Flight schools and training centres keep asking us for a one-person motion simulator that can really turn people over, so I want to offer one. Picture a closed cabin that turns without limit about a vertical and a horizontal axis, 90 degrees a second on each, reached at 30 degrees a second squared. The seat inside moves as well: 100 mm up and down at 125 mm/s, and 10 degrees of roll and pitch each way from mid height. The rider weighs up to 150 kg and wears a VR headset. We'd build about 12 a year.

It goes into ordinary indoor rooms. While it runs, everything must stay under a 3.1 m ceiling and inside a 3 m circle. Keep it under 2.2 tonnes, and don't count on drilling the floor. The rooms have a 32 A five-pole lead with two 230 V lines, 30 A for motion and 10 A for the rest. People board without loose stairs, with no step over 35 cm, and each step takes a 150 kg person. An attendant is always there and must be able to see in from both sides. Nothing may move unless the cabin is shut, and nobody may open it while the drives are live. The rider needs a stop button. If the power fails, the attendant has to bring the rider level and out by hand.

This is a premium product: safety and long life come before price, but I won't pay for show. We're a sheet-metal and welding shop with some turning and boring. There's no budget for casting patterns or moulds, and our hoist lifts one tonne, so it has to go together in pieces.

# The design

**What the machine has to survive**

The rider is 150 kg, and I allow 570 kg for cabin and seat, so 720 kg turns on the horizontal (pitch) axis. With the yoke, about 1,160 kg turns on the vertical (yaw) axis. These masses are estimates until the first machine is weighed. The cabin runs upside down, so every pin must be captive and every screw locked.

**Carrying a cabin that turns over**

1. *A yoke with two posts.* A single arm would put 720 kg × 9.81 × 0.93 m = 6.6 kN m into one bearing pair. With two posts, the weight puts at most 3.5 kN × 0.21 m = 0.74 kN m on the root of each stub shaft. Two posts also leave the cabin's front free for a door.

2. *Yoke section.* Two 19 mm S355 cheeks stand 165 mm apart over their outsides, joined by 12.7 mm folded webs. At the edge of the yaw flange the cheeks are 105 mm deep, with a section modulus of 70.6 cm³. The drive side brings about 4 kN m there from cabin, pitch drive and its own weight, which is 57 MPa.

3. *Axis height.* The pitch axis lies at 1,763 mm. The door handle is the cabin's outermost point, at a radius of 1,016 mm, and passes the yoke by about 27 mm. A lower axis would use up that gap; a higher one costs ceiling and makes the climb to the door longer.

4. *Base.* A welded octagon stands on six levelling feet. The nearest tipping line is 0.34 m from the yaw axis, so 1.9 t × 9.81 × 0.34 = 6.3 kN m holds it down. Peak pitch torque and the overhanging drive together ask about 3.2 kN m; turning on both axes at once adds 720 × 0.8² × 1.57² = 1.1 kN m. Driving needs no floor anchors. The brakes' torque in a power cut must still be worked out, for tipping and for the gears.

**Turning without end**

5. *Yaw.* All 1,160 kg at 1 m radius would need 1,160 × 0.524 rad/s² = 610 N m. A 1.5 kW brake motor drives through 20:1 and then 16 teeth into 80 inside a sealed slewing ring, 100:1 in all. It gives 9.9 N m × 100 × 0.92 = 910 N m, rated as 900, and 90 deg/s at 1,500 rpm.

6. *Pitch.* With a 150 kg rider the centre of mass lies about 76 mm off the axis: 720 × 9.81 × 0.076 = 540 N m. Acceleration adds about 240 N m at a 0.8 m radius, so 780 N m in all. A 60:1 gearbox straight on the shaft gives 14.5 × 60 × 0.92 = 800 N m, with nothing in hand, and blocks the shaft's end. I put the 2.2 kW gearmotor behind the post and add a 40 to 66 tooth spur stage. That makes 99:1 and 1,320 N m, and frees the shaft's end for encoder and slip ring.

7. *Pitch gears and shaft.* Peak torque is 1,980 N m, or 12 kN at the wheel's 165 mm pitch radius. Together with the cabin's weight, that bends the drive stub's root by up to 1.5 kN m. A cone clamping set of 4,000 N m holds the wheel. Its 55 mm seat has a 30 mm cable bore and sees 67 MPa in torsion, so the stubs are 42CrMo4. The drive cartridge's nose carries the bearing to within 67 mm of the middle of the teeth and also locates the drive plate. Both gear centres are therefore bored in one plate.

8. *Bearings.* Sealed spherical roller bearings of 65 × 100 × 35 accept a welded frame's misalignment. The drive side is fixed and the idle side floats 1 mm.

**Moving the seat on 230 V and 30 A**

9. *Three actuators and a guide.* A six-legged platform would need six drives. At 3 A each, with 8.5 A for yaw and 12.5 A for pitch, that makes 39 A. Three drives make exactly 30 A. A crosshead on two 30 mm shafts, with a universal joint on top, takes the side loads.

10. *Force and travel.* The rider's centre is about 415 mm above the joint. At the worst cabin angle the front actuator carries about 1.4 kN from the rider and at most 0.6 kN from about 60 kg of seat and frame, against 2.5 kN rated. Ten degrees of pitch takes 270 × sin 10° = 47 mm of the 50 mm on either side of mid stroke.

**Boarding a cabin that sweeps its own doorstep**

11. *Steps that fold in.* The cabin floor is 930 mm up, but the cabin sweeps down to 747 mm. Fixed steps to the floor would be hit, and powered ones need another drive and interlock. So the upper two treads sit on the inside of a flap that forms part of the cabin's front. Treads stand at about 301, 541, 695 and 907 mm.

12. *Shut and proven.* The flap closes first and the door laps it by 14 mm under two draw latches. Flap and door each have a guard lock that holds 1.5 kN while powered. The lock contacts, the rider's button, the operator's stop and the fence gate share one two-channel loop. It takes the torque off all five drives and opens two contactors in series.

13. *No power.* The locks release when power goes. Two steel weights behind the front ribs set the balance. With the pitch brake let off, I expect the cabin to settle about 5° nose-up with a 75 kg rider and about 14° with 150 kg. A crank in the motor shaft winds out the rest. The rider's stop also closes a battery circuit over both slip rings, to a sounder in the base's rear wall. It needs no mains, and its 100 dB at 1 m is still about 80 dB at 10 m. It is tried before each day's first ride.

**A faceted shell from flat sheet**

14. Curved panels would need forming tools. Flat facets need only the laser and the brake. Box-tube hoops carry the load and 3 mm steel skins are welded together over them. Ten side windows and two in the door are polycarbonate. White aluminium panels and window frames are screwed on and come off singly.

**Cables**

15. A 24-way slip ring on each axis carries motion power, cabin power, stop loop, alarm and bus. The route runs inside the yoke, up the drive post and through the bored stub. Drivers, computer and supply sit on a tray behind the seat under a ventilated cover.

**Making, at 12 a year**

- Plates and sheets: laser-cut, folded where needed, with clinch nuts pressed in.
- Frames: sawn box section and plate in S355, with folded webs and end walls in S235, MAG-welded.
- Fits: ring seat, yoke flange, hub plates and bearing blocks are machined after welding, because welding moves them.
- Gears: 42CrMo4, hobbed and induction hardened.
- Treads: punched and embossed aluminium.
- Bought: slewing ring, gearmotors, bearings, slip rings, actuators, locks, seat, harness and electrics.

**Assembly and service**

1. Weld the base, machine the ring seat and bolt down the slewing ring.
2. Fit slip ring, home sensor and yaw drive from below, so each can be changed with the yoke standing.
3. Fit electrics, skins, steps and deck.
4. Bolt the welded yoke to the ring.
5. Build the cabin on a stand: shell, windows, tray, seat, flap, door, then stubs and bearing blocks.
6. Lift it by two eye bolts in the roof plate, lower it onto the posts' dowels and bolt it down.
7. Fit pitch drive, covers and slip ring, then the roof panel.
8. Test every interlock, the rider's alarm and the rescue without power, then run with 150 kg.

**Check against the brief**

- Endless turning on both axes: met. 90 deg/s: met by the ratios.
- 30 deg/s²: met by estimate. Both axes at full speed together are to be tested.
- Seat, 100 mm, 125 mm/s and 10° from mid height: met. Full roll and full pitch aren't available together, nor at the ends of the heave.
- Ceiling 3.1 m: met, 2.78 m at the top of the sweep.
- Circle 3 m: met, 2.70 m.
- Mass under 2.2 t: 1.87 t by estimate, 1.95 t with a reserve, to be weighed.
- Hoist 1 t: the base is heaviest at about 860 kg, to be weighed.
- No floor drilling: met while driving, 4.3 of 6.3 kN m; braking is open.
- Supply 30 A and 10 A: met, the first by current limits, the second by its loads: 120 + 240 + 350 = 710 W, or 3.1 A before losses. Peak torque is there only up to two thirds of full speed.
- Steps under 35 cm: met up to the cabin floor, 30 cm at most, but missed beyond: the footrest bars the way, its sole 37 to 45 cm above the top tread. It must fold aside, which the model can't do yet. 150 kg on each: to be load-tested.
- View from both sides: met, five windows a side.
- Shut before moving, locked while live, rider's stop with alarm: built in, to be tested.
- Rescue without power: not met yet, and to be tested; a heavy rider needs the crank. The pitch brake's release is 0.44 m above the pitch axis, so 2.2 m up, with the crank's socket just over it, and most attendants can't reach either. If the cabin stops facing away from the steps, the yaw brake must be let off too, and its release lies inside the base, behind screwed covers. Before anyone rides, both releases and the crank must work from the floor, outside the base and without other tools. The rescue test must show that one person can hold each brake off while cranking the cabin level or pushing the yoke round against its gearing. How to bring both releases and the crank's drive within reach has still to be worked out, and the model doesn't have it yet.
- Long life: not shown. Bearings, gears, slip rings and yoke welds have to be worked out for the buyer's yearly hours, which I don't have yet.
- Ordinary rooms: open. The welded cabin is 1.46 m wide and 1.82 m high, and with a rider 2.0 t stand on six feet, so each room's doorway and floor need checking.
- VR headset: the roof has a link box for it; tracking in the turning cabin is to be tested.
- Cost: not costed. No patterns or moulds are needed.

Weak spots still open: the open door reaches about 2.05 m in front of the yaw axis, so the fence must allow for it. Latches and handle are outside only, so the rider depends on the attendant. An attendant may collapse, so the rider's stop also sounds the alarm, with or without power, and at every ride a second person trained in the rescue must be within earshot of it. Whether the buyer can provide that person and that fence is still to be asked. A release inside wouldn't do, because the stop can leave the cabin upside down.

design.py (build123d, millimetres) builds the pieces and their assembly, and ends with product, the parts list, where each made piece names the folder of its shop programs. Its other words: bodies: what moves as one, the first standing still; joins: how the copies of a body hold; joints: a tree, each at 0 in the pose drawn; stops: copies that meet at the end of a range; loops: pins that close a linkage; couples: gears, screws, belts and cables; cables: drawn only; order: each copy with the way it comes from, and how far; show: about six seconds of the product at work; carries: the load of its use; yearly: how many are made in a year; spec: the ratings, loads, sizes and flows of such a product; drives: what moves each axis; tools: tool points with their payload; unit: two parts of one bought reducer or screw. Part 1 of 5:

FILE: design.py
"""Two-axis rotary motion simulator: a faceted cabin in a yoke, with a three-axis seat platform inside."""
import math
from collections import namedtuple
from contextlib import contextmanager

from build123d import *


# ---------------------------------------------------------------- stock
FACE_T, COVER_T, SHEET_T, SKIN_T = 1.9, 2.28, 3.04, 3.42
PLATE_5, PLATE_6, PLATE_10, PLATE_13, PLATE_16, PLATE_19, PLATE_25, PLATE_32, PLATE_38 = 4.76, 6.35, 9.53, 12.7, 15.88, 19.05, 25.4, 31.75, 38.1
PANE_T, LEAD_IN = 4, 0.5
CLEAR = {3: 3.4, 4: 4.5, 5: 5.5, 6: 6.6, 8: 9, 10: 11, 12: 13.5}
CLINCH_HOLE, RIVET_HOLE = {5: 6.4, 6: 8.7, 8: 10.5}, 9  # for self-clinching nuts and M6 rivet nuts
LUG_REACH, LUG_H, LUG_T, TOOTHED_T, CLIP_REACH = 12, 15, 1, 0.7, 15  # earth lugs and cable clips
Tube = namedtuple("Tube", "w h wall length start end", defaults=(0, 0))  # box section; start, end: mitres
Gear = namedtuple("Gear", "module teeth shift backlash")
Key = namedtuple("Key", "w h length seat hub")  # DIN 6885 A; seat, hub: depth of the keyway in each
Gearbox = namedtuple("Gearbox", "ratio width depth back reach motor_at spigot circle screws screw shaft collar end key tap motor")

# ---------------------------------------------------------------- base
DECK_Z, SKIRT_Z = 538, 50
END_X, END_Y = 786, 385  # corner of the end walls
DECK_X, DECK_Y = 262, 660  # corner of the deck's side edge
SEAM_X, TOE_X = 600, 82  # where the seam and the crease meet the skirt
SKIN_FLANGE, SEAM_FLANGE, SKIN_GAP, WALL_FLANGE = 40, 25, 1.5, 80
CORNER_COVER = [(722, 470), (415, 470), (722, 24)]  # x, z
CORNER_COVER_SCREWS = [(671, 452), (495, 452), (705, 401), (498, 383), (705, 155), (655, 155)]
WEDGE_COVER = [(277, 465), (146, 88), (538, 88)]
WEDGE_COVER_SCREWS = [(318, 375), (266, 375), (475, 148), (447, 105), (222, 105), (186, 146)]
SIDE_COVER = [(176, 481), (-176, 481), (0, -3)]
SIDE_COVER_SCREWS = [(s * x, z) for s in (1, -1) for x, z in ((88, 463), (129, 405), (32, 138))]
COVER_R, COVER_LAP = 45, 34
WALL_SCREWS = [(743, 480), (763, 380), (743, 280), (763, 180), (743, 105)]
SKIRT_SCREWS_X, TOE_SCREW_X, SKIRT_SCREW_Z = (446, 226), 35, 72
DECK_EDGE_SCREWS_X, DECK_SCREWS = (700, 455), [(21, 638), (21, 570), (255, 330)]
HATCH = [(400, 230), (780, 378)]  # x, half width
HATCH_OPENING = [(455, 170), (715, 270)]
HATCH_SCREWS = [(425, 205), (590, 270), (750, 325)]
BASE_EYES, EYE_ROOM = [(670, 300), (670, -300)], 46  # M20 for the eye bolts that lift the base, under hatch and tread
Step = namedtuple("Step", "z nose back_y nose_y drop")
UPPER_STEP, LOWER_STEP = Step(DECK_Z, 895, 374, 275, 82), Step(298, 1084, 374, 230, 192)
STEP_FLANGE, STEP_SCREWS_Y, TREAD_LIP = 55, (-210, -140, 0, 140, 210), 18
STEP_BEARER, STEP_BEARER_X = Tube(40, 25, 3, 510, -26, 26), 1005
STUD_L, STUD_W, STUD_H, STUD_PITCH = 30, 6, 1.5, 42  # raised pattern of the treads
PLATE_Z = 62  # underside of the base plate
BEAM_Y, COLUMN_X, POST_Y = 215, 290, 530
FOOT_D, FOOT_THREAD, FOOT_X, FOOT_Y = 125, 20, 608, 350
FEET = [(FOOT_X, BEAM_Y), (FOOT_X, -BEAM_Y), (-FOOT_X, BEAM_Y), (-FOOT_X, -BEAM_Y), (0, FOOT_Y), (0, -FOOT_Y)]
BEAM = Tube(100, 80, 8, 1460)
CROSS_BEAM = Tube(100, 80, 8, 2 * BEAM_Y - BEAM.w)
FRAME_TOP, BEAM_TOP = DECK_Z - SKIN_T, PLATE_Z + PLATE_19 + BEAM.h
COLUMN = Tube(80, 80, 8, FRAME_TOP - PLATE_19 - BEAM_TOP)
POST = Tube(60, 60, 4, COLUMN.length)
INLET_AT, ISOLATOR_AT, SOCKET_AT, ALARM_AT = (-275, 178), (-285, 385), (-300, 272), (275, 272)  # y, z in the rear wall
INLET_HOLES, ISOLATOR_HOLES, SOCKET_HOLES = 60, 48, 32
PANEL_X, PANEL_L, PANEL_W, PANEL_SCREW_X = -520, 340, 500, 145  # electrics panel
RAILS_X, RAIL_L, RAIL_SCREW_Y = (-95, 15), 340, 155
BOARD_L, BOARD_W, BOARD_T, BOARD_HOLES, BOARD_LIFT = 120, 80, 1.6, (110, 70), 10
PANEL_BOARD, EARTH_AT = (120, 0), (-735, 90)
BOARD_PLUGS = {"supply": (-40, 30), "bus in": (-19, 30), "bus out": (4, 30), "out 1": (25, 30), "out 2": (41, 30),
               "in 1": (-36, -30), "in 2": (-12, -30), "in 3": (12, -30), "in 4": (36, -30)}

# ---------------------------------------------------------------- yaw axis
RING_D, RING_H, RACE_D, RING_RISE = 475, 38, 405, 6
RING_CIRCLE, RING_SCREWS = 444, 28
FLANGE_D, FLANGE_T, FLANGE_CIRCLE = 404, 30, 362
FLANGE_BOSS_D, FLANGE_JIG_HOLES = 124, 70  # what stays of the plate's underside when it is faced
FLANGE_ANGLES = [a + half for half in (0, 180) for a in (-52.5, -37.5, -22.5, -7.5, 7.5, 22.5, 37.5, 52.5)]
SEAT_T, SEAT_HOLES = 23, (74, 132)  # holes for the slip ring and the pinion
SEAT_Z, SEAT_D, SEAT_SPIGOT = FRAME_TOP - PLATE_19, 484, 470  # the seat's lip rests on the top plate, and its spigot has 1 of play for the weld's root
RING_Z, PILOT_D, PILOT_H = SEAT_Z + SEAT_T, RACE_D + 0.9, PLATE_25 - SEAT_T  # the pilot centres the slewing ring
CARRIER = [(222, 62), (120, 108), (64, 108), (64, -40), (28, -68), (28, -102), (110, -102), (222, -62)]
CARRIER_SCREWS, CARRIER_DOWEL_Y = [(209, 49), (80, 92), (44, -85), (209, -49)], 82
FLANGE_Z = RING_Z + RING_RISE + RING_H
YAW_PINION, YAW_RING = Gear(4, 16, 0.5, 0.1), Gear(4, 80, 0.5, -0.15)
YAW_CENTRES = YAW_RING.module * (YAW_RING.teeth - YAW_PINION.teeth) / 2
YAW_BOX = Gearbox(20, 140, 190, 70, 160, 105, 95, 115, 4, 8, 30, 6, 58, Key(8, 7, 45, 4, 3.3), 10, 200)
YAW_PINION_L, YAW_FACE, YAW_HUB_D, YAW_RECESS_D, YAW_RECESS = 68, 40, 54, 42, 15
SLIP_D, SLIP_L, SLIP_FLANGE_D, SLIP_FLANGE_T, SLIP_CIRCLE, SLIP_SPIGOT = 90, 110, 120, 6, 106, 30
SLIP_PIN, SLIP_FLOAT = (28, 0), 5  # the rotor floats, and one pin in its slot turns it
SLIP_NECK = FLANGE_Z - SEAT_Z + SLIP_FLANGE_T - SLIP_FLOAT
HOME_X, HOME_MARK, HOME_GAP, SPIGOT_HOLE = -110, (20, 5), 2, SLIP_SPIGOT + 4
HOME_NUT = SEAT_Z - FLANGE_Z + HOME_GAP
DOWEL_HOLE, DOWEL_SLIP = 9.97, 10.03  # press and slip fit
MOTOR_D, MOTOR_SHAFT, BRAKE_L, INVERTER, INVERTER_PLUGS, PLUG_L = 176, 24, 55, (130, 176, 266), (-100, 100), 16

# ---------------------------------------------------------------- yoke
AXIS_Z = 1763
YOKE_W, YOKE_Z, YOKE_TOP = 165, FLANGE_Z + FLANGE_T, 1641
YOKE_OUTSIDE = [(578, YOKE_Z), (905, 1292), (905, YOKE_TOP)]  # y, z
YOKE_INSIDE = [(380, 718), (785, 1418), (785, YOKE_TOP)]
HORN = [(905, 1440), (965, 1500), (965, 1576), (905, 1576)]
WEB_SET, WEB_R, WEB_START, HAND_HOLE = 1, 22, 215, 115
YOKE_HATCH_SCREWS = (90, 2 * HAND_HOLE + 40)
YOKE_BOX, YOKE_BOX_SCREWS = (110, 170, 70), [(0, 93), (0, -93)]
TIES, TIE_D = [(840, 1395), (785, 1245), (660, 1010), (520, 750), (420, 668)], 24
TIE_L = YOKE_W - 2 * PLATE_19
GLAND_AT, CABLE_HOLE_Z, CABLE_HOLE, YOKE_EARTH, CABLE_RUN = (850, 1320), 1540, 50, (-30, -104), 28
CABLE_WAY, CABLE_WAY_W, GROMMET_X = [(-35, 0), (35, 0)], 40, 30
FLANGE_GUSSETS, GUSSET_TIP = [(0, 195), (90, 165), (-90, 165)], 15  # y, reach
HEAD_Y, HEAD_L, HEAD_W, HEAD_SCREWS = 850, 326, 176, (256, 140)
HEAD_DOWELS, HEAD_DOWEL_L = [(100, 0), (-130, 0)], 24  # turned half round, the same plate is a block's foot, with its slip holes over them
HEAD_GUSSET, HEAD_GUSSETS_Y = [(0, 0), (80, 0), (80, -20), (18, -84), (0, -84)], (820, 868)

# ---------------------------------------------------------------- pitch axis; x across, y up from the axis, z out from the middle
BLOCK_W, BLOCK_TOP, BLOCK_FOOT = 294, 29, YOKE_TOP + 2 * PLATE_13 - AXIS_Z
BLOCK_IN, BLOCK_OUT = 798, 897
CAP_D, CAP_CIRCLE, CAP_T, CAP_MOUTH, CAP_BORE = 152, 136, 11, 112, 90
CARTRIDGE_D, CARTRIDGE_FLANGE = 114, 8
NOSE_D, NOSE_END, DRIVE_BEARING_AT = 118, 957, 916  # the drive cartridge's nose pilots the drive plate, and holds the bearing close to the wheel
DRIVE_CAP_D, DRIVE_CAP_CIRCLE, DRIVE_CAP_T = 160, 138, 8
BEARING_BORE, BEARING_D, BEARING_W, BEARING_AT, FLOAT = 65, 100, 35, 815, 1  # bearing 24013-2RS
JOURNAL, HOUSING = BEARING_BORE + 0.02, BEARING_D + 0.02  # m6 and H7
HUB_Y, STUB_SPIGOT, STUB_FLANGE_D, STUB_FLANGE_T, STUB_CIRCLE, STUB_SCREWS, SHOULDER_D = 725, 60, 150, 20, 120, 8, 76
SPOT_D, SPOT_DEPTH, DRIVE_NECK_D = STUB_FLANGE_D + 4, 1.5, 84  # both hub plates are spot-faced in one line on the welded frame
STUB_Y = HUB_Y - SPOT_DEPTH
NUT_THREAD, NUT_PITCH, NUT_D, NUT_T, THREAD_L = 65, 2, 85, 12, 19  # locknut KM13
IDLE_END_D, IDLE_END = 55, 912
WHEEL_SEAT, TAIL_D, TAIL_END, CABLE_BORE = 55, 50, 1125, 30
CLAMP_D, CLAMP_L, WHEEL_LIP = 85, 56, 12  # cone clamping set in the wheel, behind the lip that centres it
PITCH_WHEEL, PITCH_PINION = Gear(5, 66, 0, 0.12), Gear(5, 40, 0, 0.12)  # the pinion is crowned by 0.03
PITCH_CENTRES = PITCH_WHEEL.module * (PITCH_WHEEL.teeth + PITCH_PINION.teeth) / 2
WHEEL_AT, WHEEL_L, WHEEL_FACE, WHEEL_HUB_D = 975, 72, 50, 140
PITCH_BOX = Gearbox(60, 176, 180, 105, 170, 90, 100, 130, 6, 10, 45, 20, 97, Key(14, 9, 70, 5.5, 3.8), 12, 230)
PITCH_PINION_L, PITCH_FACE, PITCH_HUB_D, PITCH_TEETH_AT = 78, 54, 80, 11
PINION_BORE = PITCH_BOX.shaft - 0.06  # shrunk on, so that the key doesn't hammer
DRIVE_AT, SPACER_D, SPACER_SPIGOT, SPACER_HOLE = 942, 28, (18.02, 6), (17.97, 6.5)
JIG_HOLES, DRIVE_JIG_HOLES = [(115, -50), (-115, -50)], [(160, 0), (360, 0)]
CHEEK_BORE = CARTRIDGE_D + 0.06
DRIVE_SPACERS = [(115, -65), (-115, -65), (115, 5), (-115, 5)]
TORQUE_SPACERS = [(230, -148), (330, -148)]
TORQUE_PLATE = [(YOKE_W / 2, -430), (110, -430), (360, -170), (360, -126), (YOKE_W / 2, -126)]
GEAR_COVER, GEAR_COVER_AT = [(-185, -182), (385, -182), (385, 78), (130, 187), (-120, 187), (-185, 122)], 1065
HOOD_END, HOOD_TOP, HOOD_CHIN, HOOD_LAP, HOOD_BEND = 1345, 1865, 1590, 30, 2.5
HOOD = [(GEAR_COVER_AT, HOOD_TOP), (HOOD_END - COVER_T, HOOD_TOP), (HOOD_END - COVER_T, HOOD_CHIN), (970, 1508)]  # y, z
HOOD_SEAM, LOWER_COVER_TOP = [(1747, 67), (1731, 54)], 1650  # z, half width of the upper cover's tongue
UPPER_COVER_SCREWS, LOWER_COVER_SCREWS = (1833, 1773, 1710), (1618,)  # z
HOOD_OPENINGS = [(1800, 70), (1622, 24)]  # z, height
HOOD_SCREWS, HOOD_TAB, HOOD_TAB_SCREWS = [(940, 1520), (940, 1558)], 30, [(55, 120), (-55, 120)]
ENCODER_D, ENCODER_L, ENCODER_TAB = 100, 32, 66
STAY_SCREWS = [(35, -100), (-35, -100)]
SENSOR_X, SENSOR_H, SENSOR_GAP = 97, 30, 6
VANE_R, VANE_ARC = 125, 20  # each arm starts at its sensor's middle, so both sensors switch only with the cabin level

# ---------------------------------------------------------------- cabin; about the crossing of the axes
CORNERS = [(1012, 0), (830, 560), (355, 911)]  # x, z of the ten-sided outline
RIM_Y, JAMB_Y, BAND_Y, BAND_SCREW_Y = 357, 302, 353, 336
HUB_FACE = (174, 730, 334)
TIP = 8
BORDER, FRAME_W, FACE_R = 13, 54, 25
HUB_PANEL = (85, 320)  # z from, to
HOOP_X, HOOP_TOP, HOOP_SCREWS = 145, 903, (0.12, 0.5, 0.9)
OVER_HOOP, OVER_HUB = (220, 98), [(36, 138), (108, 138), (100, 98)]  # screws of the hub panel whose tips end in holes of the frame
HUB_PANEL_SCREWS = [(s * x, z) for s in (1, -1) for x, z in ((36, 305), (108, 305), (108, 220), *OVER_HUB, *[(HOOP_X, z) for z in OVER_HOOP])]
CROWN_SCREWS = [(), (0.36, 0.68), (0, 0.21, 0.4, 0.6, 0.79, 1), (0.32, 0.64)]  # shares of the panel's four edges
HOOP_W, HOOP_H, HOOP_WALL = 60, 40, 4
HUB_PLATE_H, BOX_SCREWS, CABIN_EARTH_X = 400, [(45, 170), (-45, 170)], 90
FUSE_BOX, GLAND_PITCH = (190, 310, 75), 24
RIB_DEPTH, RIB_START = 60, 175
BAND_L, BAND_SCREWS, ROOF_SCREWS, BAND_FACE_Y = 586, (-240, 0, 240), (-300, -100, 100, 300), 305
FACE_SCREWS, FACE_SCREW_Y = (-200, 0, 200), 290
FAN_Y, FAN_SIZE, FAN_T, FAN_HOLES, GUARD_T = 130, 120, 25, 105, 2
FLOOR = [(300, 262), (170, 262), (170, 315), (-320, 315)]  # x, half width
FLOOR_CLIPS = [(-290, 147, 0), (-290, -147, 180), (-290, 205, 180), (100, 205, 180)]  # x, y, turn
ROOF_PLATE, CABIN_EYES = (350, 480), [(0, 150), (0, -150)]  # M16 for the eye bolts that lift the cabin
WEIGHT_DEPTHS, WEIGHT_REACH, WEIGHT_SCREWS = (16, 66), 0.6, (0.12, 0.5)
LINK_BOX, LINK_X = (120, 70, 30), -90
TRAY_L, TRAY_DEPTH = 640, 48
TRAY_COVER, COVER_FOOT, COVER_FAN = (610, 548, 200), 24, (-70, 100)
ENTRY, ENTRY_SCREW = (30, 512, 30), (292, 247)  # frames that seal the cables at both ends of the cover
LOWER_WAYS = {"driver 1": (-220, 10), "drives": (-180, 8), "driver 2": (-140, 10), "torque off": (-105, 5), "driver 3": (-60, 10), "mains": (-20, 8), "network": (0, 6),
              "bus": (20, 6), "speaker": (40, 5), "grip 1": (60, 5), "grip 2": (80, 5), "stop": (222, 6)}  # y, cable
UPPER_WAYS = {"fan 1": (40, 4), "headset": (0, 6), "fan 2": (-40, 4)}
DRIVER, SUPPLY, COMPUTER = (170, 60, 130), (200, 100, 45), (190, 190, 60)
TRAY_DRIVERS, TRAY_SUPPLY, TRAY_COMPUTER, TRAY_BOARD = [(-85, LOWER_WAYS[f"driver {k}"][0]) for k in (1, 2, 3)], (-85, 150), (150, -160), (150, 150)
SPEAKER_D, SPEAKER_Z, SPEAKER_REACH, SPEAKER_ANGLE, SPEAKER_HOLES = 150, 295, 330, -27, [(45, 0), (-45, 0)]
ARM_FOOT, ARM_SCREWS_Z = (225, 305), (245, 285)

# ---------------------------------------------------------------- door and step flap; each about its hinge, as it stands open
DOOR_OPEN, FLAP_OPEN = 95.5, 81.5
DOOR_Y, DOOR_RIB_Y, DOOR_LIP, LEAF_GAP = 316, 262, 150, 9
LEAF_T, LEAF_L, LEAF_W, LEAF_HOLE, LEAF_HOLES, HINGE_Y = 4, 45, 80, 30, 50, 185
LINTEL_W, LINTEL_FROM = 60, 12
DOOR_FRAME_L, DOOR_FRAME_Y = 510, 298
RIB_FLANGE, RIB_SCREW_Y, RIB_CHORD = 34, 280, 28
RIB_POST, RIB_ARC, RIB_HEEL = [(422, 158), (468, 60), (492, 60), (492, 80)], (830, 69), (1140, -22)
RIB_WINDOWS = [[(457, 162), (528, 193), (874, 117), (891, 88), (680, 110), (482, 106)], [(922, 103), (1080, 67), (1114, 25), (922, 76)]]
RIB_SCREWS = [(85, 235, 385, 520), (50, 172, 294, 416, 538), (35, 100)]  # along each of the door's three faces
DOOR_PIN, DOOR_STRUT_ANGLE = (477, 74), 30
FLAP_PIN, FLAP_STRUT_ANGLE = (180, 31), -9
STRUT_L, STRUT_BODY, STRUT_D, STRUT_ROD, EYE_W, PIN_D = 510, 275, 18, 8, 10, 10
STRUT_STROKE, DAMPER_SPARE = 220, 12  # the flap's toes reach the deck before its dampers are fully out
LATCH_Y, HANDLE_L = 205, 160
LATCH_PIVOT, LOOP_PIVOT, LOOP_BAR, LOOP_D = (-40, 11), (-62, 10), (27, 7), 4  # along the lip from its edge, and over the lap plate; the loop pulls under the pivot
LAP_PLATE, LAP_W, FLAP_GAP = (-52, 18), 100, 4  # from, to: it laps the flap, which so can't swing out unless the latches let the door go
FLAP_STEPS = [(322, -290), (352, -165), (200, -165), (245, 47), (60, 47), (22, 8)]
FLAP_WINDOWS = [[(80, 18), (220, 18), (183, -140), (57, -18)], [(228, -190), (328, -190), (307, -268)]]
FLAP_TREADS, FLAP_TREAD_L, FLAP_TREAD_Y, FLAP_TREAD_SCREWS = [(77, 47), (205, -165)], 185, 268, (25, 125)
FLAP_SCREWS, FLAP_SCREW_Y = (60, 215, 370), 243
BEARER, BEARER_AT, BEARER_SCREWS = Tube(80, 25, 3, 2 * (DOOR_RIB_Y - RIB_FLANGE) - 2), 102, (44, 424)
LOCK, LOCK_HEAD, LOCK_HOLES, LOCK_SINK, BOLT_D, BOLT_THROW = (120, 32, 24), 16, [(-24, 0), (-88, 0)], 7, 12, 7  # guard locks
STRIKE_D, STRIKE_H, DOOR_STRIKE_AT, FLAP_STRIKE_AT = 26, 13, (105, 36), (408, 19)  # along the lip or the flap, and inward

# ---------------------------------------------------------------- seat platform; about the crossing of the axes
FLOOR_TOP = -HOOP_TOP + HOOP_W + PLATE_10
PIVOT_X, LUG_RISE, SEAT_FRAME_Z, CROSSHEAD_Z, GUIDE_Z = -60, 35, -430, -550, -620
ACTUATORS, STROKE, TILT = [(210, 0, 180), (-250, 250, 0), (-250, -250, 0)], 100, 10  # x, y, side of the motor
BALL_R, BALL_W, BALL_PIN, SHIM_T = 13, 26, 12, 0.5
CLEVIS_GAP = BALL_W + 2 * SHIM_T
GUIDE_Y, GUIDE_D, GUIDE_WALL_Y, GUIDE_SOCKET = 75, 30, 130, 8
SOCKET_D = GUIDE_D + 0.02
BUSH_D, BUSH_L, BUSH_FLANGE, BUSH_FLANGE_T, BUSH_CIRCLE = 45, 123, 74, 10, 60  # plain guide bush, in the sizes of LMF30L
BUFFER_T, WASHER_D = 10, 40
PIVOT_D, PIVOT_BUSH_D, CROSS_W, PIVOT_GAP = 20, 23, 50, 53.4
SEAT_TUBE, RAIL_Y, RAIL_ENDS = Tube(40, 40, 3, 570), 190, (-385, 235)
BACK_FOOT, BACK_LEAN, BACK_L, BAR_D, BAR_WALL, BAR_AT = -345, 17, 720, 30, 3, 680
SEAT_SCREWS_X, SEAT_W, SEAT_INSIDE = (-200, 150), 510, 430
SEAT_CUSHION = [(245, -262), (-215, -295), (-415, 330), (-435, 570)]
BELT_Y, BELT_W, BELT_T, LAP_X, ANCHOR_D = 70, 60, 2.5, -125, 11.11  # anchors 7/16-20 UNF
GRIP_X, GRIP_W, GRIP_SHELF, GRIP_BEND, RAIL_CLIP_X = 85, 90, (275, -150, 390), 20, -300
BOSS_D, ANCHOR_HOLE = 20, 11.5  # sleeves and bosses through the tubes
FOOT_TOP, HEEL, SOLE_L, SOLE_ANGLE, TOE_LIP = -356, (250, -490), 300, 17, 35  # the footrest, high enough to pass over the shut treads
FOOT_SCREWS_X, FOOT_RIM = (175, 212), 60
STRAP_AT, STRAP_Y, STRAP, STRAP_EAR = 170, 102, (50, 130, 95), 32  # along the sole; width, span, height

UP, DOWN, FRONT, REAR, FAR, NEAR = Vector(0, 0, 1), Vector(0, 0, -1), Vector(1, 0, 0), Vector(-1, 0, 0), Vector(0, 1, 0), Vector(0, -1, 0)
BOTTOM, TOP = (Align.CENTER, Align.CENTER, Align.MIN), (Align.CENTER, Align.CENTER, Align.MAX)


# ================================================================ drawing aids
def at_angle(r, angle, at=(0, 0)):
    return at[0] + r * math.cos(math.radians(angle)), at[1] + r * math.sin(math.radians(angle))


def turned(point, angle):
    return at_angle(math.hypot(*point), math.degrees(math.atan2(point[1], point[0])) + angle)


def circle_of(d, count, start=0):
    return [at_angle(d / 2, start + 360 * k / count) for k in range(count)]


def grid(dx, dy, at=(0, 0)):
    return [(at[0] + a * dx / 2, at[1] + b * dy / 2) for a, b in ((1, 1), (-1, 1), (-1, -1), (1, -1))]


def both_sides(points):
    """An outline from its half at +y."""
    return [*points, *[(x, -y) for x, y in points[::-1] if y]]


def all_round(points):
    """An outline from its first quarter, which runs from the x axis to the y axis."""
    return list(dict.fromkeys(both_sides([*points, *[(-x, y) for x, y in points[::-1]]])))


def sides(points):
    return list(zip(points, [*points[1:], points[0]]))


def between(a, b, share):
    return tuple(u + (v - u) * share for u, v in zip(a, b))


def inset(points, by):
    """The outline with its edges moved inward, all alike or each by its own amount."""
    hand = math.copysign(1, sum(a[0] * b[1] - b[0] * a[1] for a, b in sides(points)))
    lines = []
    for (a, b), move in zip(sides(points), by if isinstance(by, list) else [by] * len(points)):
        nx, ny = hand * (a[1] - b[1]) / math.dist(a, b), hand * (b[0] - a[0]) / math.dist(a, b)
        lines.append((nx, ny, nx * a[0] + ny * a[1] + move))
    return [((c * e - b * f) / (a * e - b * d), (a * f - c * d) / (a * e - b * d)) for (a, b, c), (d, e, f) in zip([lines[-1], *lines], lines)]


def blunt(points):
    """The outline with its tips cut off, as relief where creases meet."""
    return [between(p, q, TIP / math.dist(p, q)) for a, b in sides(points) for p, q in ((a, b), (b, a))]


def outline(points, r=0, plane=Plane.XY):
    with BuildSketch(plane) as sketch:
        Polygon(*points, align=None)
        if r:
            fillet(sketch.vertices(), r)
    return sketch.sketch


def profile(points):
    """Half a section (radius, z), to be revolved about z."""
    return outline(points, plane=Plane.XZ)


def spot(at, out=UP):
    return Location(Plane(origin=at, z_dir=out))


def spots(points, z=0, frame=Location()):
    return [frame * Pos(x, y, z) for x, y in points]


def lifted(places, by):
    return [place * Pos(0, 0, by) for place in places]


def from_below(points, z=0):
    return reversed_at(spots(points, z))


def reversed_at(places, by=0):
    return [place * Pos(0, 0, by) * Rot(180, 0, 0) for place in places]


def each(frames, places):
    return [frame * place for frame in frames for place in places]


def mirrored(place, axis, t=0):
    """The mirror image of a screw's place, or, given its thickness t, that of a flat piece turned over."""
    plane, flip = Plane(place), lambda v: v - axis * (2 * v.dot(axis))
    return Location(Plane(flip(plane.origin + plane.z_dir * t), flip(plane.x_dir), flip(plane.z_dir) * (-1 if t else 1)))


def paired(places, axis, t=0):
    return [*places, *[mirrored(place, axis, t) for place in places]]


def drill(places, d, depth=None, frame=Location()):
    """Holes in the piece at hand, depth to either side of each place; frame is where that piece stands."""
    with Locations(*[frame.inverse() * place if isinstance(place, Location) else Pos(*place) for place in places]):
        Cylinder(d / 2, 2 * (depth or 60), mode=Mode.SUBTRACT)


def bore(places, d, depth=None):
    """Holes for a fit, each with a lead-in at its place."""
    drill(places, d, depth)
    with Locations(*places):
        Cone(d / 2, d / 2 + LEAD_IN, LEAD_IN, align=TOP, mode=Mode.SUBTRACT)


def tap(places, d, depth, frame=Location()):
    """Blind tapped holes, with the tap drill's room below the thread."""
    pitch = {5: 0.8, 6: 1, 8: 1.25, 10: 1.5, 12: 1.75}[d]
    drill(places, d, depth, frame)
    drill(places, round(d - pitch, 1), depth + 3 * pitch, frame)


class Facet:
    """A flat face of a folded skin: its plane, with z outward, and its outline in that plane."""

    def __init__(self, points, out):
        self.points = [Vector(p) for p in points]
        normal = sum((a.cross(b) for a, b in sides(self.points)), Vector()).normalized()
        if normal.dot(out) < 0:
            self.points, normal = [*self.points[1::-1], *self.points[:1:-1]], -normal
        self.plane = Plane(sum(self.points, Vector()) / len(points), self.points[1] - self.points[0], normal)
        self.place, self.normal, self.flat = self.plane.location, normal, self.local(self.points)

    def local(self, points):
        return [((p - self.plane.origin).dot(self.plane.x_dir), (p - self.plane.origin).dot(self.plane.y_dir)) for p in points]

    def world(self, points):
        return [self.plane.origin + self.plane.x_dir * u + self.plane.y_dir * v for u, v in points]

    def seen(self, points):
        """The places on it that lie at these (x, z)."""
        n, o = self.normal, self.plane.origin
        return self.local([Vector(x, o.Y - (n.X * (x - o.X) + n.Z * (z - o.Z)) / n.Y, z) for x, z in points])

    def trimmed(self, gap, *edges):
        """Its outline, set back by gap along those edges."""
        chosen = [any({tuple(a), tuple(b)} == {tuple(Vector(p)), tuple(Vector(q))} for p, q in edges) for a, b in sides(self.points)]
        return inset(self.flat, [gap * c for c in chosen])

    def butted(self, t, *others):
        """Its outline, set back so that it meets those facets inner corner to inner corner, with a vee for the weld."""
        gap = lambda other: t * math.tan(math.radians(self.normal.get_angle(other.normal) / 2))
        return inset(self.flat, [sum(gap(other) for other in others if a in other.points and b in other.points) for a, b in sides(self.points)])


def flange(a, b, way, length, short=15):
    """The face of a flange on the edge from a to b, which stops short of both corners."""
    a, b = Vector(a), Vector(b)
    along = (b - a).normalized()
    way = (way - along * way.dot(along)).normalized() * length
    return [a + along * short, b - along * short, b - along * short + way, a + along * short + way]


def strip(points, half):
    """The faces of a strip, 2 x half wide along z, that follows points in the xy plane."""
    return [[Vector(*a, half), Vector(*a, -half), Vector(*b, -half), Vector(*b, half)] for a, b in zip(points, points[1:])]


def hat(half, width):
    """The faces of a hat section from its half (height, y), foot first; they are listed from the crown outward."""
    faces = strip([(y, z) for z, y in both_sides(half)], width / 2)
    return sorted(faces, key=lambda face: -face[0].Y - face[2].Y)


def fold(faces, t, out, r=None):
    """Sheet of thickness t behind these faces, bent with the inner radius r where a face meets an earlier one; the first looks toward out."""
    r, facets, creases = r or math.ceil(t), [Facet(faces[0], out)], []
    backs = [[0] * len(faces[0])]
    for points in faces[1:]:
        points = [Vector(p) for p in points]
        on = lambda p, a, b: (p - a).cross((b - a).normalized()).length < 1e-3
        i, k, a, b = next((i, k, a, b) for i, f in enumerate(facets) for k, (a, b) in enumerate(sides(f.points)) for p, q in sides(points) if on(p, a, b) and on(q, a, b))
        way, normal = (b - a).normalized(), facets[i].normal
        away = sum(points, Vector()) / len(points) - a
        away = (away - way * away.dot(way)).normalized()
        child, convex = Facet(points, away.cross(way)), away.dot(normal) < 0
        angle = normal.get_angle(child.normal)
        j = next(j for j, (p, q) in enumerate(sides(child.points)) if on(p, a, b) and on(q, a, b))
        backs.append([0] * len(points))
        backs[i][k] = backs[-1][j] = (r + t * convex) * math.tan(math.radians(angle / 2))
        creases.append((i, k, len(facets), j, way, angle, convex))
        facets.append(child)
    flats = [f.world(inset(f.flat, back)) for f, back in zip(facets, backs)]
    solids = [Solid.extrude(Face(Wire.make_polygon(flat)), f.normal * -t) for f, flat in zip(facets, flats)]
    for i, k, child, j, way, angle, convex in creases:
        (a, b), (c, d), normal = sides(flats[i])[k], sides(flats[child])[j], facets[i].normal
        a, b = a + way * max(0, (d - a).dot(way)), b + way * min(0, (c - b).dot(way))
        axis = Axis(a - normal * (r + t), way) if convex else Axis(a + normal * r, -way)
        solids.append(Solid.revolve(Face(Wire.make_polygon([a, b, b - normal * t, a - normal * t])), angle, axis))
    return solids


def tube_stock(tube):
    """A sawn length of box section along x."""
    with BuildPart() as part:
        with BuildSketch(Plane.YZ):
            RectangleRounded(tube.w, tube.h, 1.5 * tube.wall)
            RectangleRounded(tube.w - 2 * tube.wall, tube.h - 2 * tube.wall, 0.5 * tube.wall, mode=Mode.SUBTRACT)
        extrude(amount=tube.length / 2 + tube.w, both=True)
        split(bisect_by=Plane((-tube.length / 2, 0, 0), z_dir=(*at_angle(1, -tube.start), 0)))
        split(bisect_by=Plane((tube.length / 2, 0, 0), z_dir=(*at_angle(-1, -tube.end), 0)))
    return part.part


def involute(gear, z=0, tip=1, root=1.25):
    """The outline of a spur gear with a tooth on +x; tip and root in modules."""
    angle, pitch = math.radians(20), gear.module * gear.teeth / 2
    base, inv = pitch * math.cos(angle), lambda a: math.tan(a) - a
    top, low = pitch + gear.module * (gear.shift + tip), pitch + gear.module * (gear.shift - root)
    half = lambda r: math.degrees((math.pi / 2 + 2 * gear.shift * math.tan(angle)) / gear.teeth - gear.backlash / (2 * pitch) + inv(angle) - inv(math.acos(min(1, base / r))))
    radii, step, edges = [low + (top - low) * k for k in (0, 0.18, 0.4, 0.7, 1)], 360 / gear.teeth, []
    for k in range(gear.teeth):
        run = [*[(r, -half(r)) for r in radii], (top, 0), *[(r, half(r)) for r in radii[::-1]], (low, step / 2), (low, step - half(low))]
        run = [Vector(*at_angle(r, a + k * step), z) for r, a in run]
        edges += [Edge.make_three_point_arc(*run[i:i + 3]) for i in range(0, len(run) - 1, 2)]
    return Face(Wire(edges))


def keyway(bore, key):
    """Broaches a keyway on +x through the hub at hand."""
    with Locations(((bore / 2 + key.hub) / 2, 0, 0)):
        Box(bore / 2 + key.hub, key.w, 400, mode=Mode.SUBTRACT)


def key_outline(shaft, key, z):
    """The outline of a key on the floor of its seat, on +x of a shaft along z."""
    with BuildSketch(Plane.YZ.offset(shaft / 2 - key.seat)) as sketch:
        with Locations((0, z)):
            SlotOverall(key.length, key.w, rotation=90)
    return sketch.sketch


def rectangle(length, width, r=0, plane=Plane.XY, at=(0, 0)):
    return outline(grid(length, width, at), r, plane)


def slots(runs, width, plane=Plane.XY):
    with BuildSketch(plane) as sketch:
        for a, b in runs:
            with Locations(between(a, b, 0.5)):
                SlotCenterToCenter(math.dist(a, b), width, rotation=math.degrees(math.atan2(b[1] - a[1], b[0] - a[0])))
    return sketch.sketch


def ring(outside, bore, z0, z1, edge=0):
    """The section of a plain ring with broken edges."""
    a, b = bore / 2, outside / 2
    if not edge:
        return profile([(a, z0), (b, z0), (b, z1), (a, z1)])
    return profile([(a + edge, z0), (b - edge, z0), (b, z0 + edge), (b, z1 - edge), (b - edge, z1), (a + edge, z1), (a, z1 - edge), (a, z0 + edge)])


# ================================================================ layout: the base
HALVES = [Location(), Rot(0, 0, 180)]


def slant(x, z):
    """The point of the near, front diagonal face at x and z."""
    return Vector(x, -END_Y - (END_X - x) * (DECK_Y - END_Y) / (END_X - DECK_X), z)


def other_end(points):
    return [Vector(-p.X, p.Y, p.Z) for p in points]


CORNER = Facet([slant(END_X, FRAME_TOP), slant(DECK_X, FRAME_TOP), slant(SEAM_X, SKIRT_Z), slant(END_X, SKIRT_Z)], NEAR)
WEDGE = Facet([slant(DECK_X, FRAME_TOP), slant(TOE_X, SKIRT_Z), slant(SEAM_X, SKIRT_Z)], NEAR)
SIDE = Facet([slant(DECK_X, FRAME_TOP), *other_end([slant(DECK_X, FRAME_TOP), slant(TOE_X, SKIRT_Z)]), slant(TOE_X, SKIRT_Z)], NEAR)
BASE_SEAM = (slant(DECK_X, FRAME_TOP), slant(SEAM_X, SKIRT_Z))
DECK = all_round([(END_X, END_Y), (DECK_X, DECK_Y)])
wall_screws = spots(CORNER.seen(WALL_SCREWS), 0, CORNER.place)
skirt_screws = paired(spots(WEDGE.seen([(x, SKIRT_SCREW_Z) for x in SKIRT_SCREWS_X]), 0, WEDGE.place), FRONT)
toe_screws = spots(SIDE.seen([(TOE_SCREW_X, SKIRT_SCREW_Z), (-TOE_SCREW_X, SKIRT_SCREW_Z)]), 0, SIDE.place)
corner_cover_screws = spots(CORNER.seen(CORNER_COVER_SCREWS), 0, CORNER.place)
wedge_cover_screws = paired(spots(WEDGE.seen(WEDGE_COVER_SCREWS), 0, WEDGE.place), FRONT)
side_cover_screws = spots(SIDE.seen(SIDE_COVER_SCREWS), 0, SIDE.place)
rim_screws = [spot(slant(x, FRAME_TOP) - CORNER.normal * 22) for x in DECK_EDGE_SCREWS_X]
deck_screws = paired([*rim_screws, *spots([(x, -y) for x, y in DECK_SCREWS], FRAME_TOP)], FAR)
hatch_screws = spots(both_sides(HATCH_SCREWS), FRAME_TOP)
corner_nuts = [*corner_cover_screws, *rim_screws]
side_nuts = [*side_cover_screws, *wedge_cover_screws, *paired([spot((DECK_SCREWS[0][0], -DECK_SCREWS[0][1], FRAME_TOP))], FRONT)]
TOE_LUG_AT = SIDE.place * Pos(*SIDE.seen([(0, SKIRT_SCREW_Z + 8)])[0], -SKIN_T - PLATE_10)
REAR_WALL = Location(Plane((-END_X, 0, 0), NEAR, REAR))
INLET, ISOLATOR, SOCKET, ALARM = (REAR_WALL * Pos(-y, z) for y, z in (INLET_AT, ISOLATOR_AT, SOCKET_AT, ALARM_AT))
inlet_screws, isolator_screws = spots(grid(INLET_HOLES, INLET_HOLES), 0, INLET), spots(grid(ISOLATOR_HOLES, ISOLATOR_HOLES), 0, ISOLATOR)
socket_screws, alarm_screws = spots(grid(SOCKET_HOLES, SOCKET_HOLES), 0, SOCKET), spots(grid(INLET_HOLES, INLET_HOLES), 0, ALARM)
PANEL = Pos(PANEL_X, 0, BEAM_TOP)
panel_screws = grid(2 * PANEL_SCREW_X, 2 * BEAM_Y)
rail_screws = [(x, s * RAIL_SCREW_Y) for x in RAILS_X for s in (1, -1)]
PANEL_BOARD_AT = Pos(*PANEL_BOARD) * Rot(0, 0, 90)


def step_screws(step):
    return [spot((END_X, y, step.z - 36), FRONT) for y in STEP_SCREWS_Y]


def tread_screws(step):
    nose = [(step.nose - 28, step.nose_y - 35)]
    return both_sides(nose if step is UPPER_STEP else [(END_X + 45, step.back_y - 55), *nose])


# ================================================================ layout: the two axes
CARRIER_Z = SEAT_Z - PLATE_10
YAW_BOX_AT = Pos(YAW_CENTRES, 0, CARRIER_Z) * Rot(0, 0, -90)
carrier_dowels = both_sides([(YAW_CENTRES, CARRIER_DOWEL_Y)])
ring_screws = circle_of(RING_CIRCLE, RING_SCREWS, 180 / RING_SCREWS)
flange_screws = [at_angle(FLANGE_CIRCLE / 2, a) for a in FLANGE_ANGLES]
flange_dowels = circle_of(FLANGE_CIRCLE, 2, 90)
slip_screws, flange_jig_holes = circle_of(SLIP_CIRCLE, 4, 45), grid(FLANGE_JIG_HOLES, FLANGE_JIG_HOLES)
ACROSS = Plane.YZ.location  # the yoke's plates are drawn in y and z
YOKE_HALF = [(0, YOKE_Z), *YOKE_OUTSIDE, *YOKE_INSIDE[::-1], (0, YOKE_INSIDE[0][1])]
WEB_LINES = inset(YOKE_HALF, [WEB_SET, WEB_SET, WEB_SET, 0, WEB_SET, WEB_SET, WEB_SET, 0])
WEB_TOP = WEB_LINES[-1][1]
yoke_ties = [(s * y, z) for y, z in TIES for s in (1, -1)]
IDLE = Location(Plane((0, 0, AXIS_Z), FRONT, NEAR))
DRIVE = Location(Plane((0, 0, AXIS_Z), REAR, FAR))
HEADS = [IDLE, DRIVE]
cap_screws, stub_screws = circle_of(CAP_CIRCLE, 6, 30), circle_of(STUB_CIRCLE, STUB_SCREWS, 180 / STUB_SCREWS)
drive_cap_screws = circle_of(DRIVE_CAP_CIRCLE, 6, 30)
SENSOR_L = BLOCK_IN + PLATE_13 - (STUB_Y + STUB_FLANGE_T + PLATE_5 + SENSOR_GAP)
cover_nuts = [(0, ENCODER_TAB), *STAY_SCREWS, *HOOD_TAB_SCREWS]
sensor_screws = [spot((s * SENSOR_X + d, BLOCK_TOP, PLATE_13 / 2), FAR) for s in (1, -1) for d in (-12, 12)]
PITCH_BOX_AT = Pos(PITCH_CENTRES, 0, DRIVE_AT) * Rot(0, 0, 90)
DRIVE_PLATE = inset(GEAR_COVER, COVER_T)
gear_cover_screws = [spot((*between(a, b, share), DRIVE_AT + PLATE_16 / 2), (b[1] - a[1], a[0] - b[0], 0))
                     for (a, b), shares in zip(sides(DRIVE_PLATE), ((0.08, 0.9), (0.2, 0.8), (), (0.2, 0.8), (), (0.2, 0.8))) for share in shares]
SLIP_AT = TAIL_END + SLIP_NECK
TAIL_SCREW = spot((0, TAIL_D / 2, TAIL_END - 12), FAR)
HUB_SCREW = spot((-TAIL_D / 2, 0, ENCODER_L + 6), REAR)


def hood_cover_screws(heights):
    """On the hood's sides, in y and z as the yoke's plates are drawn."""
    return paired(spots([(HOOD_END - HOOD_LAP + 11, z) for z in heights], YOKE_W / 2 + COVER_T), UP)


def box_screws(box):
    return circle_of(box.circle, box.screws, 180 / box.screws)


def motor_place(box):
    """Where the motor's flange lies on its gearbox."""
    return Location(Plane((box.reach, 0, -box.motor_at), UP, FRONT))


# ================================================================ layout: the cabin
CABIN = Pos(0, 0, AXIS_Z)
TURNS = [Location(), Rot(0, 180, 0), Rot(0, 0, 180), Rot(180, 0, 0)]
OUTLINE = all_round(CORNERS)  # from the nose over the roof
RIM = inset(OUTLINE, SHEET_T)
NOSE, BROW, EAVE = (Vector(x, -RIM_Y, z) for x, z in RIM[:3])
HUB = Vector(HUB_FACE[0], -HUB_FACE[1], HUB_FACE[2])


def below(points):
    return [Vector(p.X, p.Y, -p.Z) for p in points]


MIDDLE, UPPER, GORE = Facet([HUB, *below([HUB]), NOSE], NEAR), Facet([HUB, NOSE, BROW], NEAR), Facet([HUB, BROW, EAVE], NEAR)
CROWN = Facet([*other_end([HUB]), HUB, EAVE, *other_end([EAVE])], NEAR)
HUB_SIDE = Facet([*below([*other_end([HUB]), HUB]), HUB, *other_end([HUB])], NEAR)


def band(a, b):
    """The place of the band's facet from a to b: x along it, z outward."""
    return Location(Plane((between(a, b, 0.5)[0], 0, between(a, b, 0.5)[1]), (b[0] - a[0], 0, b[1] - a[1]), (b[1] - a[1], 0, a[0] - b[0])))


BANDS = [band(a, b) for a, b in sides(OUTLINE)]  # 0 door, 1 brow, 2 roof, 3, 4 fans, 5 tray, 6, 7 floor, 8 flap, 9 door
band_screws = [spots([(u, s * BAND_SCREW_Y) for u in (ROOF_SCREWS if k in (2, 7) else BAND_SCREWS) for s in (1, -1)], 0, place) for k, place in enumerate(BANDS)]
hoop_screws = [spot(Vector(s * HOOP_X, *between((HUB.Y, HUB.Z), (EAVE.Y, EAVE.Z), share)), CROWN.normal) for share in HOOP_SCREWS for s in (1, -1)]
crown_screws = spots([between(a, b, share) for (a, b), shares in zip(sides(inset(CROWN.flat, BORDER + 15)), CROWN_SCREWS) for share in shares], 0, CROWN.place)
face_screws = [(u, s * FACE_SCREW_Y) for u in FACE_SCREWS for s in (1, -1)]


def window_screws(facet):
    """A window's screws in its facet: those round the frame's edge, and those that also hold the pane."""
    glass, edge, pane = inset(facet.flat, BORDER + FRAME_W), [], []
    for (a, b), corner, centre in zip(sides(glass), facet.flat, inset(facet.flat, BORDER + FACE_R)):
        out = math.degrees(math.atan2(b[1] - a[1], b[0] - a[0])) - 90
        edge += [between(centre, corner, 12 / math.dist(centre, corner)), *[at_angle(FRAME_W - 13, out, between(a, b, k)) for k in (0.2, 0.8)]]
        pane += [at_angle(15, out, between(a, b, k)) for k in (0.2, 0.8)]
    if facet is MIDDLE:
        pane += [between(centre, corner, (FACE_R + 15) / math.dist(centre, corner)) for corner, centre in zip(facet.flat, inset(facet.flat, BORDER + FRAME_W + FACE_R))]
    return edge, pane


def hoop_line():
    """The middle line of a quarter hoop (y, z), and the mitres at its two corners."""
    quarter = [(0, 0), (HUB_FACE[1], 0), (HUB_FACE[1], HUB.Z), (RIM_Y, EAVE.Z), (0, EAVE.Z)]
    line = inset(quarter, [0, HUB_FACE[1] - HUB_Y + HOOP_W / 2, SHEET_T + HOOP_W / 2, EAVE.Z - HOOP_TOP + HOOP_W / 2, 0])[2:4]
    lean = math.degrees(math.atan2(HUB_FACE[1] - RIM_Y, EAVE.Z - HUB.Z))
    return line, lean / 2, 45 - lean / 2


(HOOP_KNEE, HOOP_EAVE), KNEE_MITRE, EAVE_MITRE = hoop_line()
HOOP_SIDE = Tube(HOOP_W, HOOP_H, HOOP_WALL, 2 * HOOP_KNEE[1], -KNEE_MITRE, KNEE_MITRE)
HOOP_SLOPE = Tube(HOOP_W, HOOP_H, HOOP_WALL, math.dist(HOOP_KNEE, HOOP_EAVE), -KNEE_MITRE, EAVE_MITRE)
HOOP_SPAN = Tube(HOOP_W, HOOP_H, HOOP_WALL, 2 * HOOP_EAVE[0], -EAVE_MITRE, EAVE_MITRE)


def hoop_place(x, a, b):
    """A length of hoop from a to b (y, z), with its own y outward."""
    middle, along = Vector(x, *between(a, b, 0.5)), Vector(0, b[0] - a[0], b[1] - a[1])
    return Location(Plane(middle, along, along.cross(Vector(0, middle.Y, middle.Z))))


SLOPE_AT = hoop_place(HOOP_X, (-HOOP_KNEE[0], HOOP_KNEE[1]), (-HOOP_EAVE[0], HOOP_EAVE[1]))
TRAY = BANDS[5] * Pos(0, 0, -TRAY_DEPTH) * Rot(0, 180, 0)
TRAY_UNITS = [*[(DRIVER, at) for at in TRAY_DRIVERS], (SUPPLY, TRAY_SUPPLY), (COMPUTER, TRAY_COMPUTER)]
cover_screws = [(u, s * (TRAY_COVER[1] / 2 + COVER_FOOT - 10)) for u in (-250, 0, 250) for s in (1, -1)]
entry_screws = grid(2 * ENTRY_SCREW[0], 2 * ENTRY_SCREW[1])
ENTRY_X = ENTRY_SCREW[0] + 5
COVER_FAN_AT = Location(Plane((COVER_FAN[0], TRAY_COVER[1] / 2, COVER_FAN[1]), FRONT, FAR))
ROOF_UNDER = HOOP_TOP - HOOP_W - PLATE_13
weight_screws = both_sides([between(*inset(OUTLINE, sum(WEIGHT_DEPTHS) / 2)[:2], share) for share in WEIGHT_SCREWS])
fan_centres = [(0, FAN_Y), (0, -FAN_Y)]
fan_screws = [p for at in fan_centres for p in grid(FAN_HOLES, FAN_HOLES, at)]
ARM_ROOT = (HOOP_X + HOOP_H / 2 + 10, HUB_Y - HOOP_W)
SPEAKER = Location(Plane((*at_angle(SPEAKER_REACH, SPEAKER_ANGLE, ARM_ROOT), SPEAKER_Z), (*at_angle(1, SPEAKER_ANGLE), 0), (*at_angle(1, SPEAKER_ANGLE - 90), 0))) * Pos(0, 0, PLATE_6)
arm_screws = [spot((HOOP_X, ARM_ROOT[1], z), NEAR) for z in ARM_SCREWS_Z]


def ear_screws(size, at=(0, 0)):
    return [(at[0] + s * (size[0] / 2 + 8), at[1]) for s in (1, -1)]


def wing_screws(kind):
    """Those of a wing's three windows: 0 at the frames' edges, 1 through the panes."""
    return [*spots(window_screws(MIDDLE)[kind], 0, MIDDLE.place), *paired(spots(window_screws(UPPER)[kind], 0, UPPER.place), UP)]


hub_panel_screws = paired(spots(HUB_PANEL_SCREWS, 0, HUB_SIDE.place), UP)
gore_screws = spots(window_screws(GORE)[0], 0, GORE.place)
tray_screws = [p for size, at in TRAY_UNITS for p in ear_screws(size, at)]


# ================================================================ layout: door and flap
SIDEWAYS = Plane.XZ.location  # ribs, door and flap are drawn in x and z
SUNK = SHEET_T + LEAF_T / 2
DOOR_AXIS = inset(OUTLINE, [SUNK, SUNK + PLATE_10, *[0] * 8])[1]
FLAP_AXIS = inset(OUTLINE, SUNK)[8]
DOOR, FLAP = (CABIN * Pos(x, 0, z) * SIDEWAYS for x, z in (DOOR_AXIS, FLAP_AXIS))

def heading(a, b):
    return math.degrees(math.atan2(b[1] - a[1], b[0] - a[0]))


def run_from(a, b):
    """A place on a skin that is drawn in the xy plane: x from a toward b."""
    return Location(Plane((*a, 0), (*at_angle(1, heading(a, b)), 0), (*at_angle(1, heading(a, b) + 90), 0)))


DOOR_ANGLE, BROW_ANGLE = heading(OUTLINE[1], OUTLINE[0]) + DOOR_OPEN, heading(OUTLINE[1], OUTLINE[2])
FLAP_ANGLE, FLAP_FACET = heading(OUTLINE[8], OUTLINE[9]) - FLAP_OPEN, math.dist(OUTLINE[8], OUTLINE[9])
DOOR_LINE = [turned((LEAF_GAP, SUNK), DOOR_ANGLE),
             *[turned((x - DOOR_AXIS[0], z - DOOR_AXIS[1]), DOOR_OPEN) for x, z in (OUTLINE[0], OUTLINE[9], between(OUTLINE[9], OUTLINE[8], DOOR_LIP / FLAP_FACET))]]
DOOR_FACES = [run_from(a, b) for a, b in zip(DOOR_LINE, DOOR_LINE[1:])]
DOOR_WINDOWS = [DOOR_FACES[0] * Pos(math.dist(*DOOR_LINE[:2]) - DOOR_FRAME_L / 2 - 10, 0), DOOR_FACES[1] * Pos(math.dist(*DOOR_LINE[1:3]) / 2, 0)]
rib_screws = [spots([(u, s * RIB_SCREW_Y) for u in us for s in (1, -1)], 0, face) for face, us in zip(DOOR_FACES, RIB_SCREWS)]
leaf_screws = [(LEAF_HOLE, s * HINGE_Y + d * LEAF_HOLES / 2) for s in (1, -1) for d in (1, -1)]
DOOR_LEAF, LINTEL_LEAF = run_from((0, 0), at_angle(1, DOOR_ANGLE)), run_from((0, 0), at_angle(1, BROW_ANGLE)) * Rot(180, 0, 0)
FLAP_LEAF, SILL_LEAF = run_from((0, 0), at_angle(1, FLAP_ANGLE)) * Rot(180, 0, 0), run_from((0, 0), (-1, 0))
LIP_EDGE = DOOR_FACES[2] * Pos(DOOR_LIP, 0)
LATCH_HOLES, KEEPER_HOLES, HANDLE_HOLES = [(-26, 0), (-12, 0)], [(-44, 0), (-58, 0)], [(-32, HANDLE_L / 2), (-32, -HANDLE_L / 2)]
LAP_HOLES = [(-28, LAP_W / 2 - 12), (-28, 12 - LAP_W / 2)]
FLAP_FACE = FLAP_LEAF * Pos(0, 0, SUNK)
FLAP_L = FLAP_FACET - DOOR_LIP - FLAP_GAP - SUNK * math.tan(math.radians(heading(OUTLINE[8], OUTLINE[9]) / 2))
FLAP_TOE = (AXIS_Z + FLAP_AXIS[1] - DECK_Z - SHEET_T - LEAF_T / 2 * math.cos(math.radians(FLAP_ANGLE))) / -math.sin(math.radians(FLAP_ANGLE))
KEEPERS = spots([(FLAP_L, LATCH_Y), (FLAP_L, -LATCH_Y)], 0, FLAP_FACE)
LATCHES = spots([(0, LATCH_Y), (0, -LATCH_Y)], 0, LIP_EDGE)
flap_screws = spots([(u, s * FLAP_SCREW_Y) for u in FLAP_SCREWS for s in (1, -1)], 0, FLAP_FACE)
FLAP_TREADS_AT = [run_from(at, (at[0] + 1, at[1])) for at in FLAP_TREADS]
flap_tread_screws = [(u, s * FLAP_SCREW_Y) for u in FLAP_TREAD_SCREWS for s in (1, -1)]
bearer_screws = grid(*BEARER_SCREWS, (BEARER_AT, 0))
flap_nuts = [place for place in [*lifted(flap_screws, -SHEET_T), *each(FLAP_TREADS_AT, spots(flap_tread_screws))] if place.position.Z > 0]
DOOR_STRUT_END = at_angle(-STRUT_L, DOOR_STRUT_ANGLE, (DOOR_AXIS[0] + DOOR_PIN[0], DOOR_AXIS[1] + DOOR_PIN[1]))
FLAP_STRUT_END = at_angle(DAMPER_SPARE - STRUT_L, FLAP_STRUT_ANGLE, (FLAP_AXIS[0] + FLAP_PIN[0], FLAP_AXIS[1] + FLAP_PIN[1]))
STRUT_Y = (DOOR_RIB_Y + JAMB_Y) / 2
STRUT_COLLAR, STRUT_PIN = STRUT_Y - DOOR_RIB_Y - EYE_W / 2 - 0.3, EYE_W + 0.6
DOOR_STRIKE = Pos(*DOOR_LINE[2]) * Rot(0, 0, heading(*DOOR_LINE[2:])) * Pos(DOOR_STRIKE_AT[0], -DOOR_STRIKE_AT[1])
FLAP_STRIKE = Rot(0, 0, FLAP_ANGLE) * Pos(*FLAP_STRIKE_AT)
LOCKS = {"door": Pos(*DOOR_AXIS) * Rot(0, 0, -DOOR_OPEN) * DOOR_STRIKE, "flap": Pos(*FLAP_AXIS) * Rot(0, 0, FLAP_OPEN) * FLAP_STRIKE}

# ================================================================ layout: the seat platform
ROLL_Z, TILT_Z, FOOT_Z = CROSSHEAD_Z + PLATE_19 + LUG_RISE, SEAT_FRAME_Z - LUG_RISE, FLOOR_TOP + LUG_RISE
GUIDE_FOOT = GUIDE_Z + BUSH_FLANGE_T - BUSH_L - STROKE / 2 - BUFFER_T
GUIDE_L = CROSSHEAD_Z + GUIDE_SOCKET - GUIDE_FOOT
guides = [(0, GUIDE_Y), (0, -GUIDE_Y)]
bush_screws = [(x, y + at) for _, at in guides for x, y in circle_of(BUSH_CIRCLE, 4, 45)]
guide_screws = grid(70, 2 * GUIDE_WALL_Y)
RAIL_TOP = SEAT_FRAME_Z + 2 * SEAT_TUBE.h
SEAT_RAIL = SEAT_TUBE._replace(length=RAIL_ENDS[1] - RAIL_ENDS[0])
RAIL_AT = Pos(sum(RAIL_ENDS) / 2, 0, RAIL_TOP - SEAT_TUBE.h / 2)
BACK_TUBE = SEAT_TUBE._replace(length=BACK_L, start=BACK_LEAN)
BAR = at_angle(BAR_AT, 90 + BACK_LEAN, (BACK_FOOT, RAIL_TOP))
BAR_L = 2 * RAIL_Y - BACK_TUBE.h
seat_screws = [(x, s * RAIL_Y) for x in SEAT_SCREWS_X for s in (1, -1)]
grip_screws = from_below([(GRIP_X - 25, RAIL_Y), (GRIP_X + 25, RAIL_Y)], RAIL_TOP - SEAT_TUBE.h)
lap_anchor = spot((LAP_X, RAIL_Y + SEAT_TUBE.w / 2, RAIL_TOP - SEAT_TUBE.h / 2), FAR)
crotch_anchors = from_below([(PIVOT_X, BELT_Y), (PIVOT_X, -BELT_Y)], SEAT_FRAME_Z)
rail_clips = [Location(Plane((RAIL_CLIP_X, s * (RAIL_Y + SEAT_TUBE.w / 2), RAIL_TOP - 27), REAR * s, FAR * s)) for s in (1, -1)]
floor_clips = [Pos(x, y, FLOOR_TOP) * Rot(0, 0, turn) for x, y, turn in FLOOR_CLIPS]
STICK = Pos(GRIP_X, GRIP_SHELF[2] - 42, GRIP_SHELF[1])
STICK_HOLES = grid(56, 56)
TOE = at_angle(SOLE_L, SOLE_ANGLE, HEEL)
FOOT_HALF = RAIL_Y + SEAT_TUBE.w / 2
foot_screws = [spot((x, FOOT_HALF, RAIL_TOP - SEAT_TUBE.h / 2), FAR) for x in FOOT_SCREWS_X]
STRAPS = spots([(STRAP_AT, STRAP_Y), (STRAP_AT, -STRAP_Y)], 0, run_from(HEEL, TOE))
STRAP_HOLES = [(0, s * (STRAP[1] / 2 + STRAP_EAR - 13)) for s in (1, -1)]


# ================================================================ base frame
def make_base_plate():
    top, seen = PLATE_Z + PLATE_19, lambda facet, x, z: facet.world(facet.seen([(x, z)]))[0]
    toe_y = -(seen(SIDE, 0, top).Y + (SKIN_T + PLATE_10) / -SIDE.normal.Y)
    toe_x = END_X - (toe_y - END_Y) * (END_X - DECK_X) / (DECK_Y - END_Y)
    with BuildPart() as part:
        extrude(outline(inset(all_round([(END_X, END_Y), (toe_x, toe_y)]), [SKIN_T, 0, SKIN_T, PLATE_5] * 2)), PLATE_19)
        drill(FEET, FOOT_THREAD)
        drill(grid(300, 160), 60)  # air inlets
        drill([EARTH_AT], 6)
        tap(lifted(each(HALVES, skirt_screws), -SKIN_T), 8, 16, Pos(0, 0, PLATE_Z))
    return part.part


def make_beam():
    with BuildPart() as part:
        add(tube_stock(BEAM))
        drill([(PANEL_X + s * PANEL_SCREW_X, 0, BEAM.h / 2) for s in (1, -1)], 6, 10)
        drill([(s * FOOT_X, 0, -BEAM.h / 2) for s in (1, -1)], FOOT_THREAD + 4, 10)
    return part.part
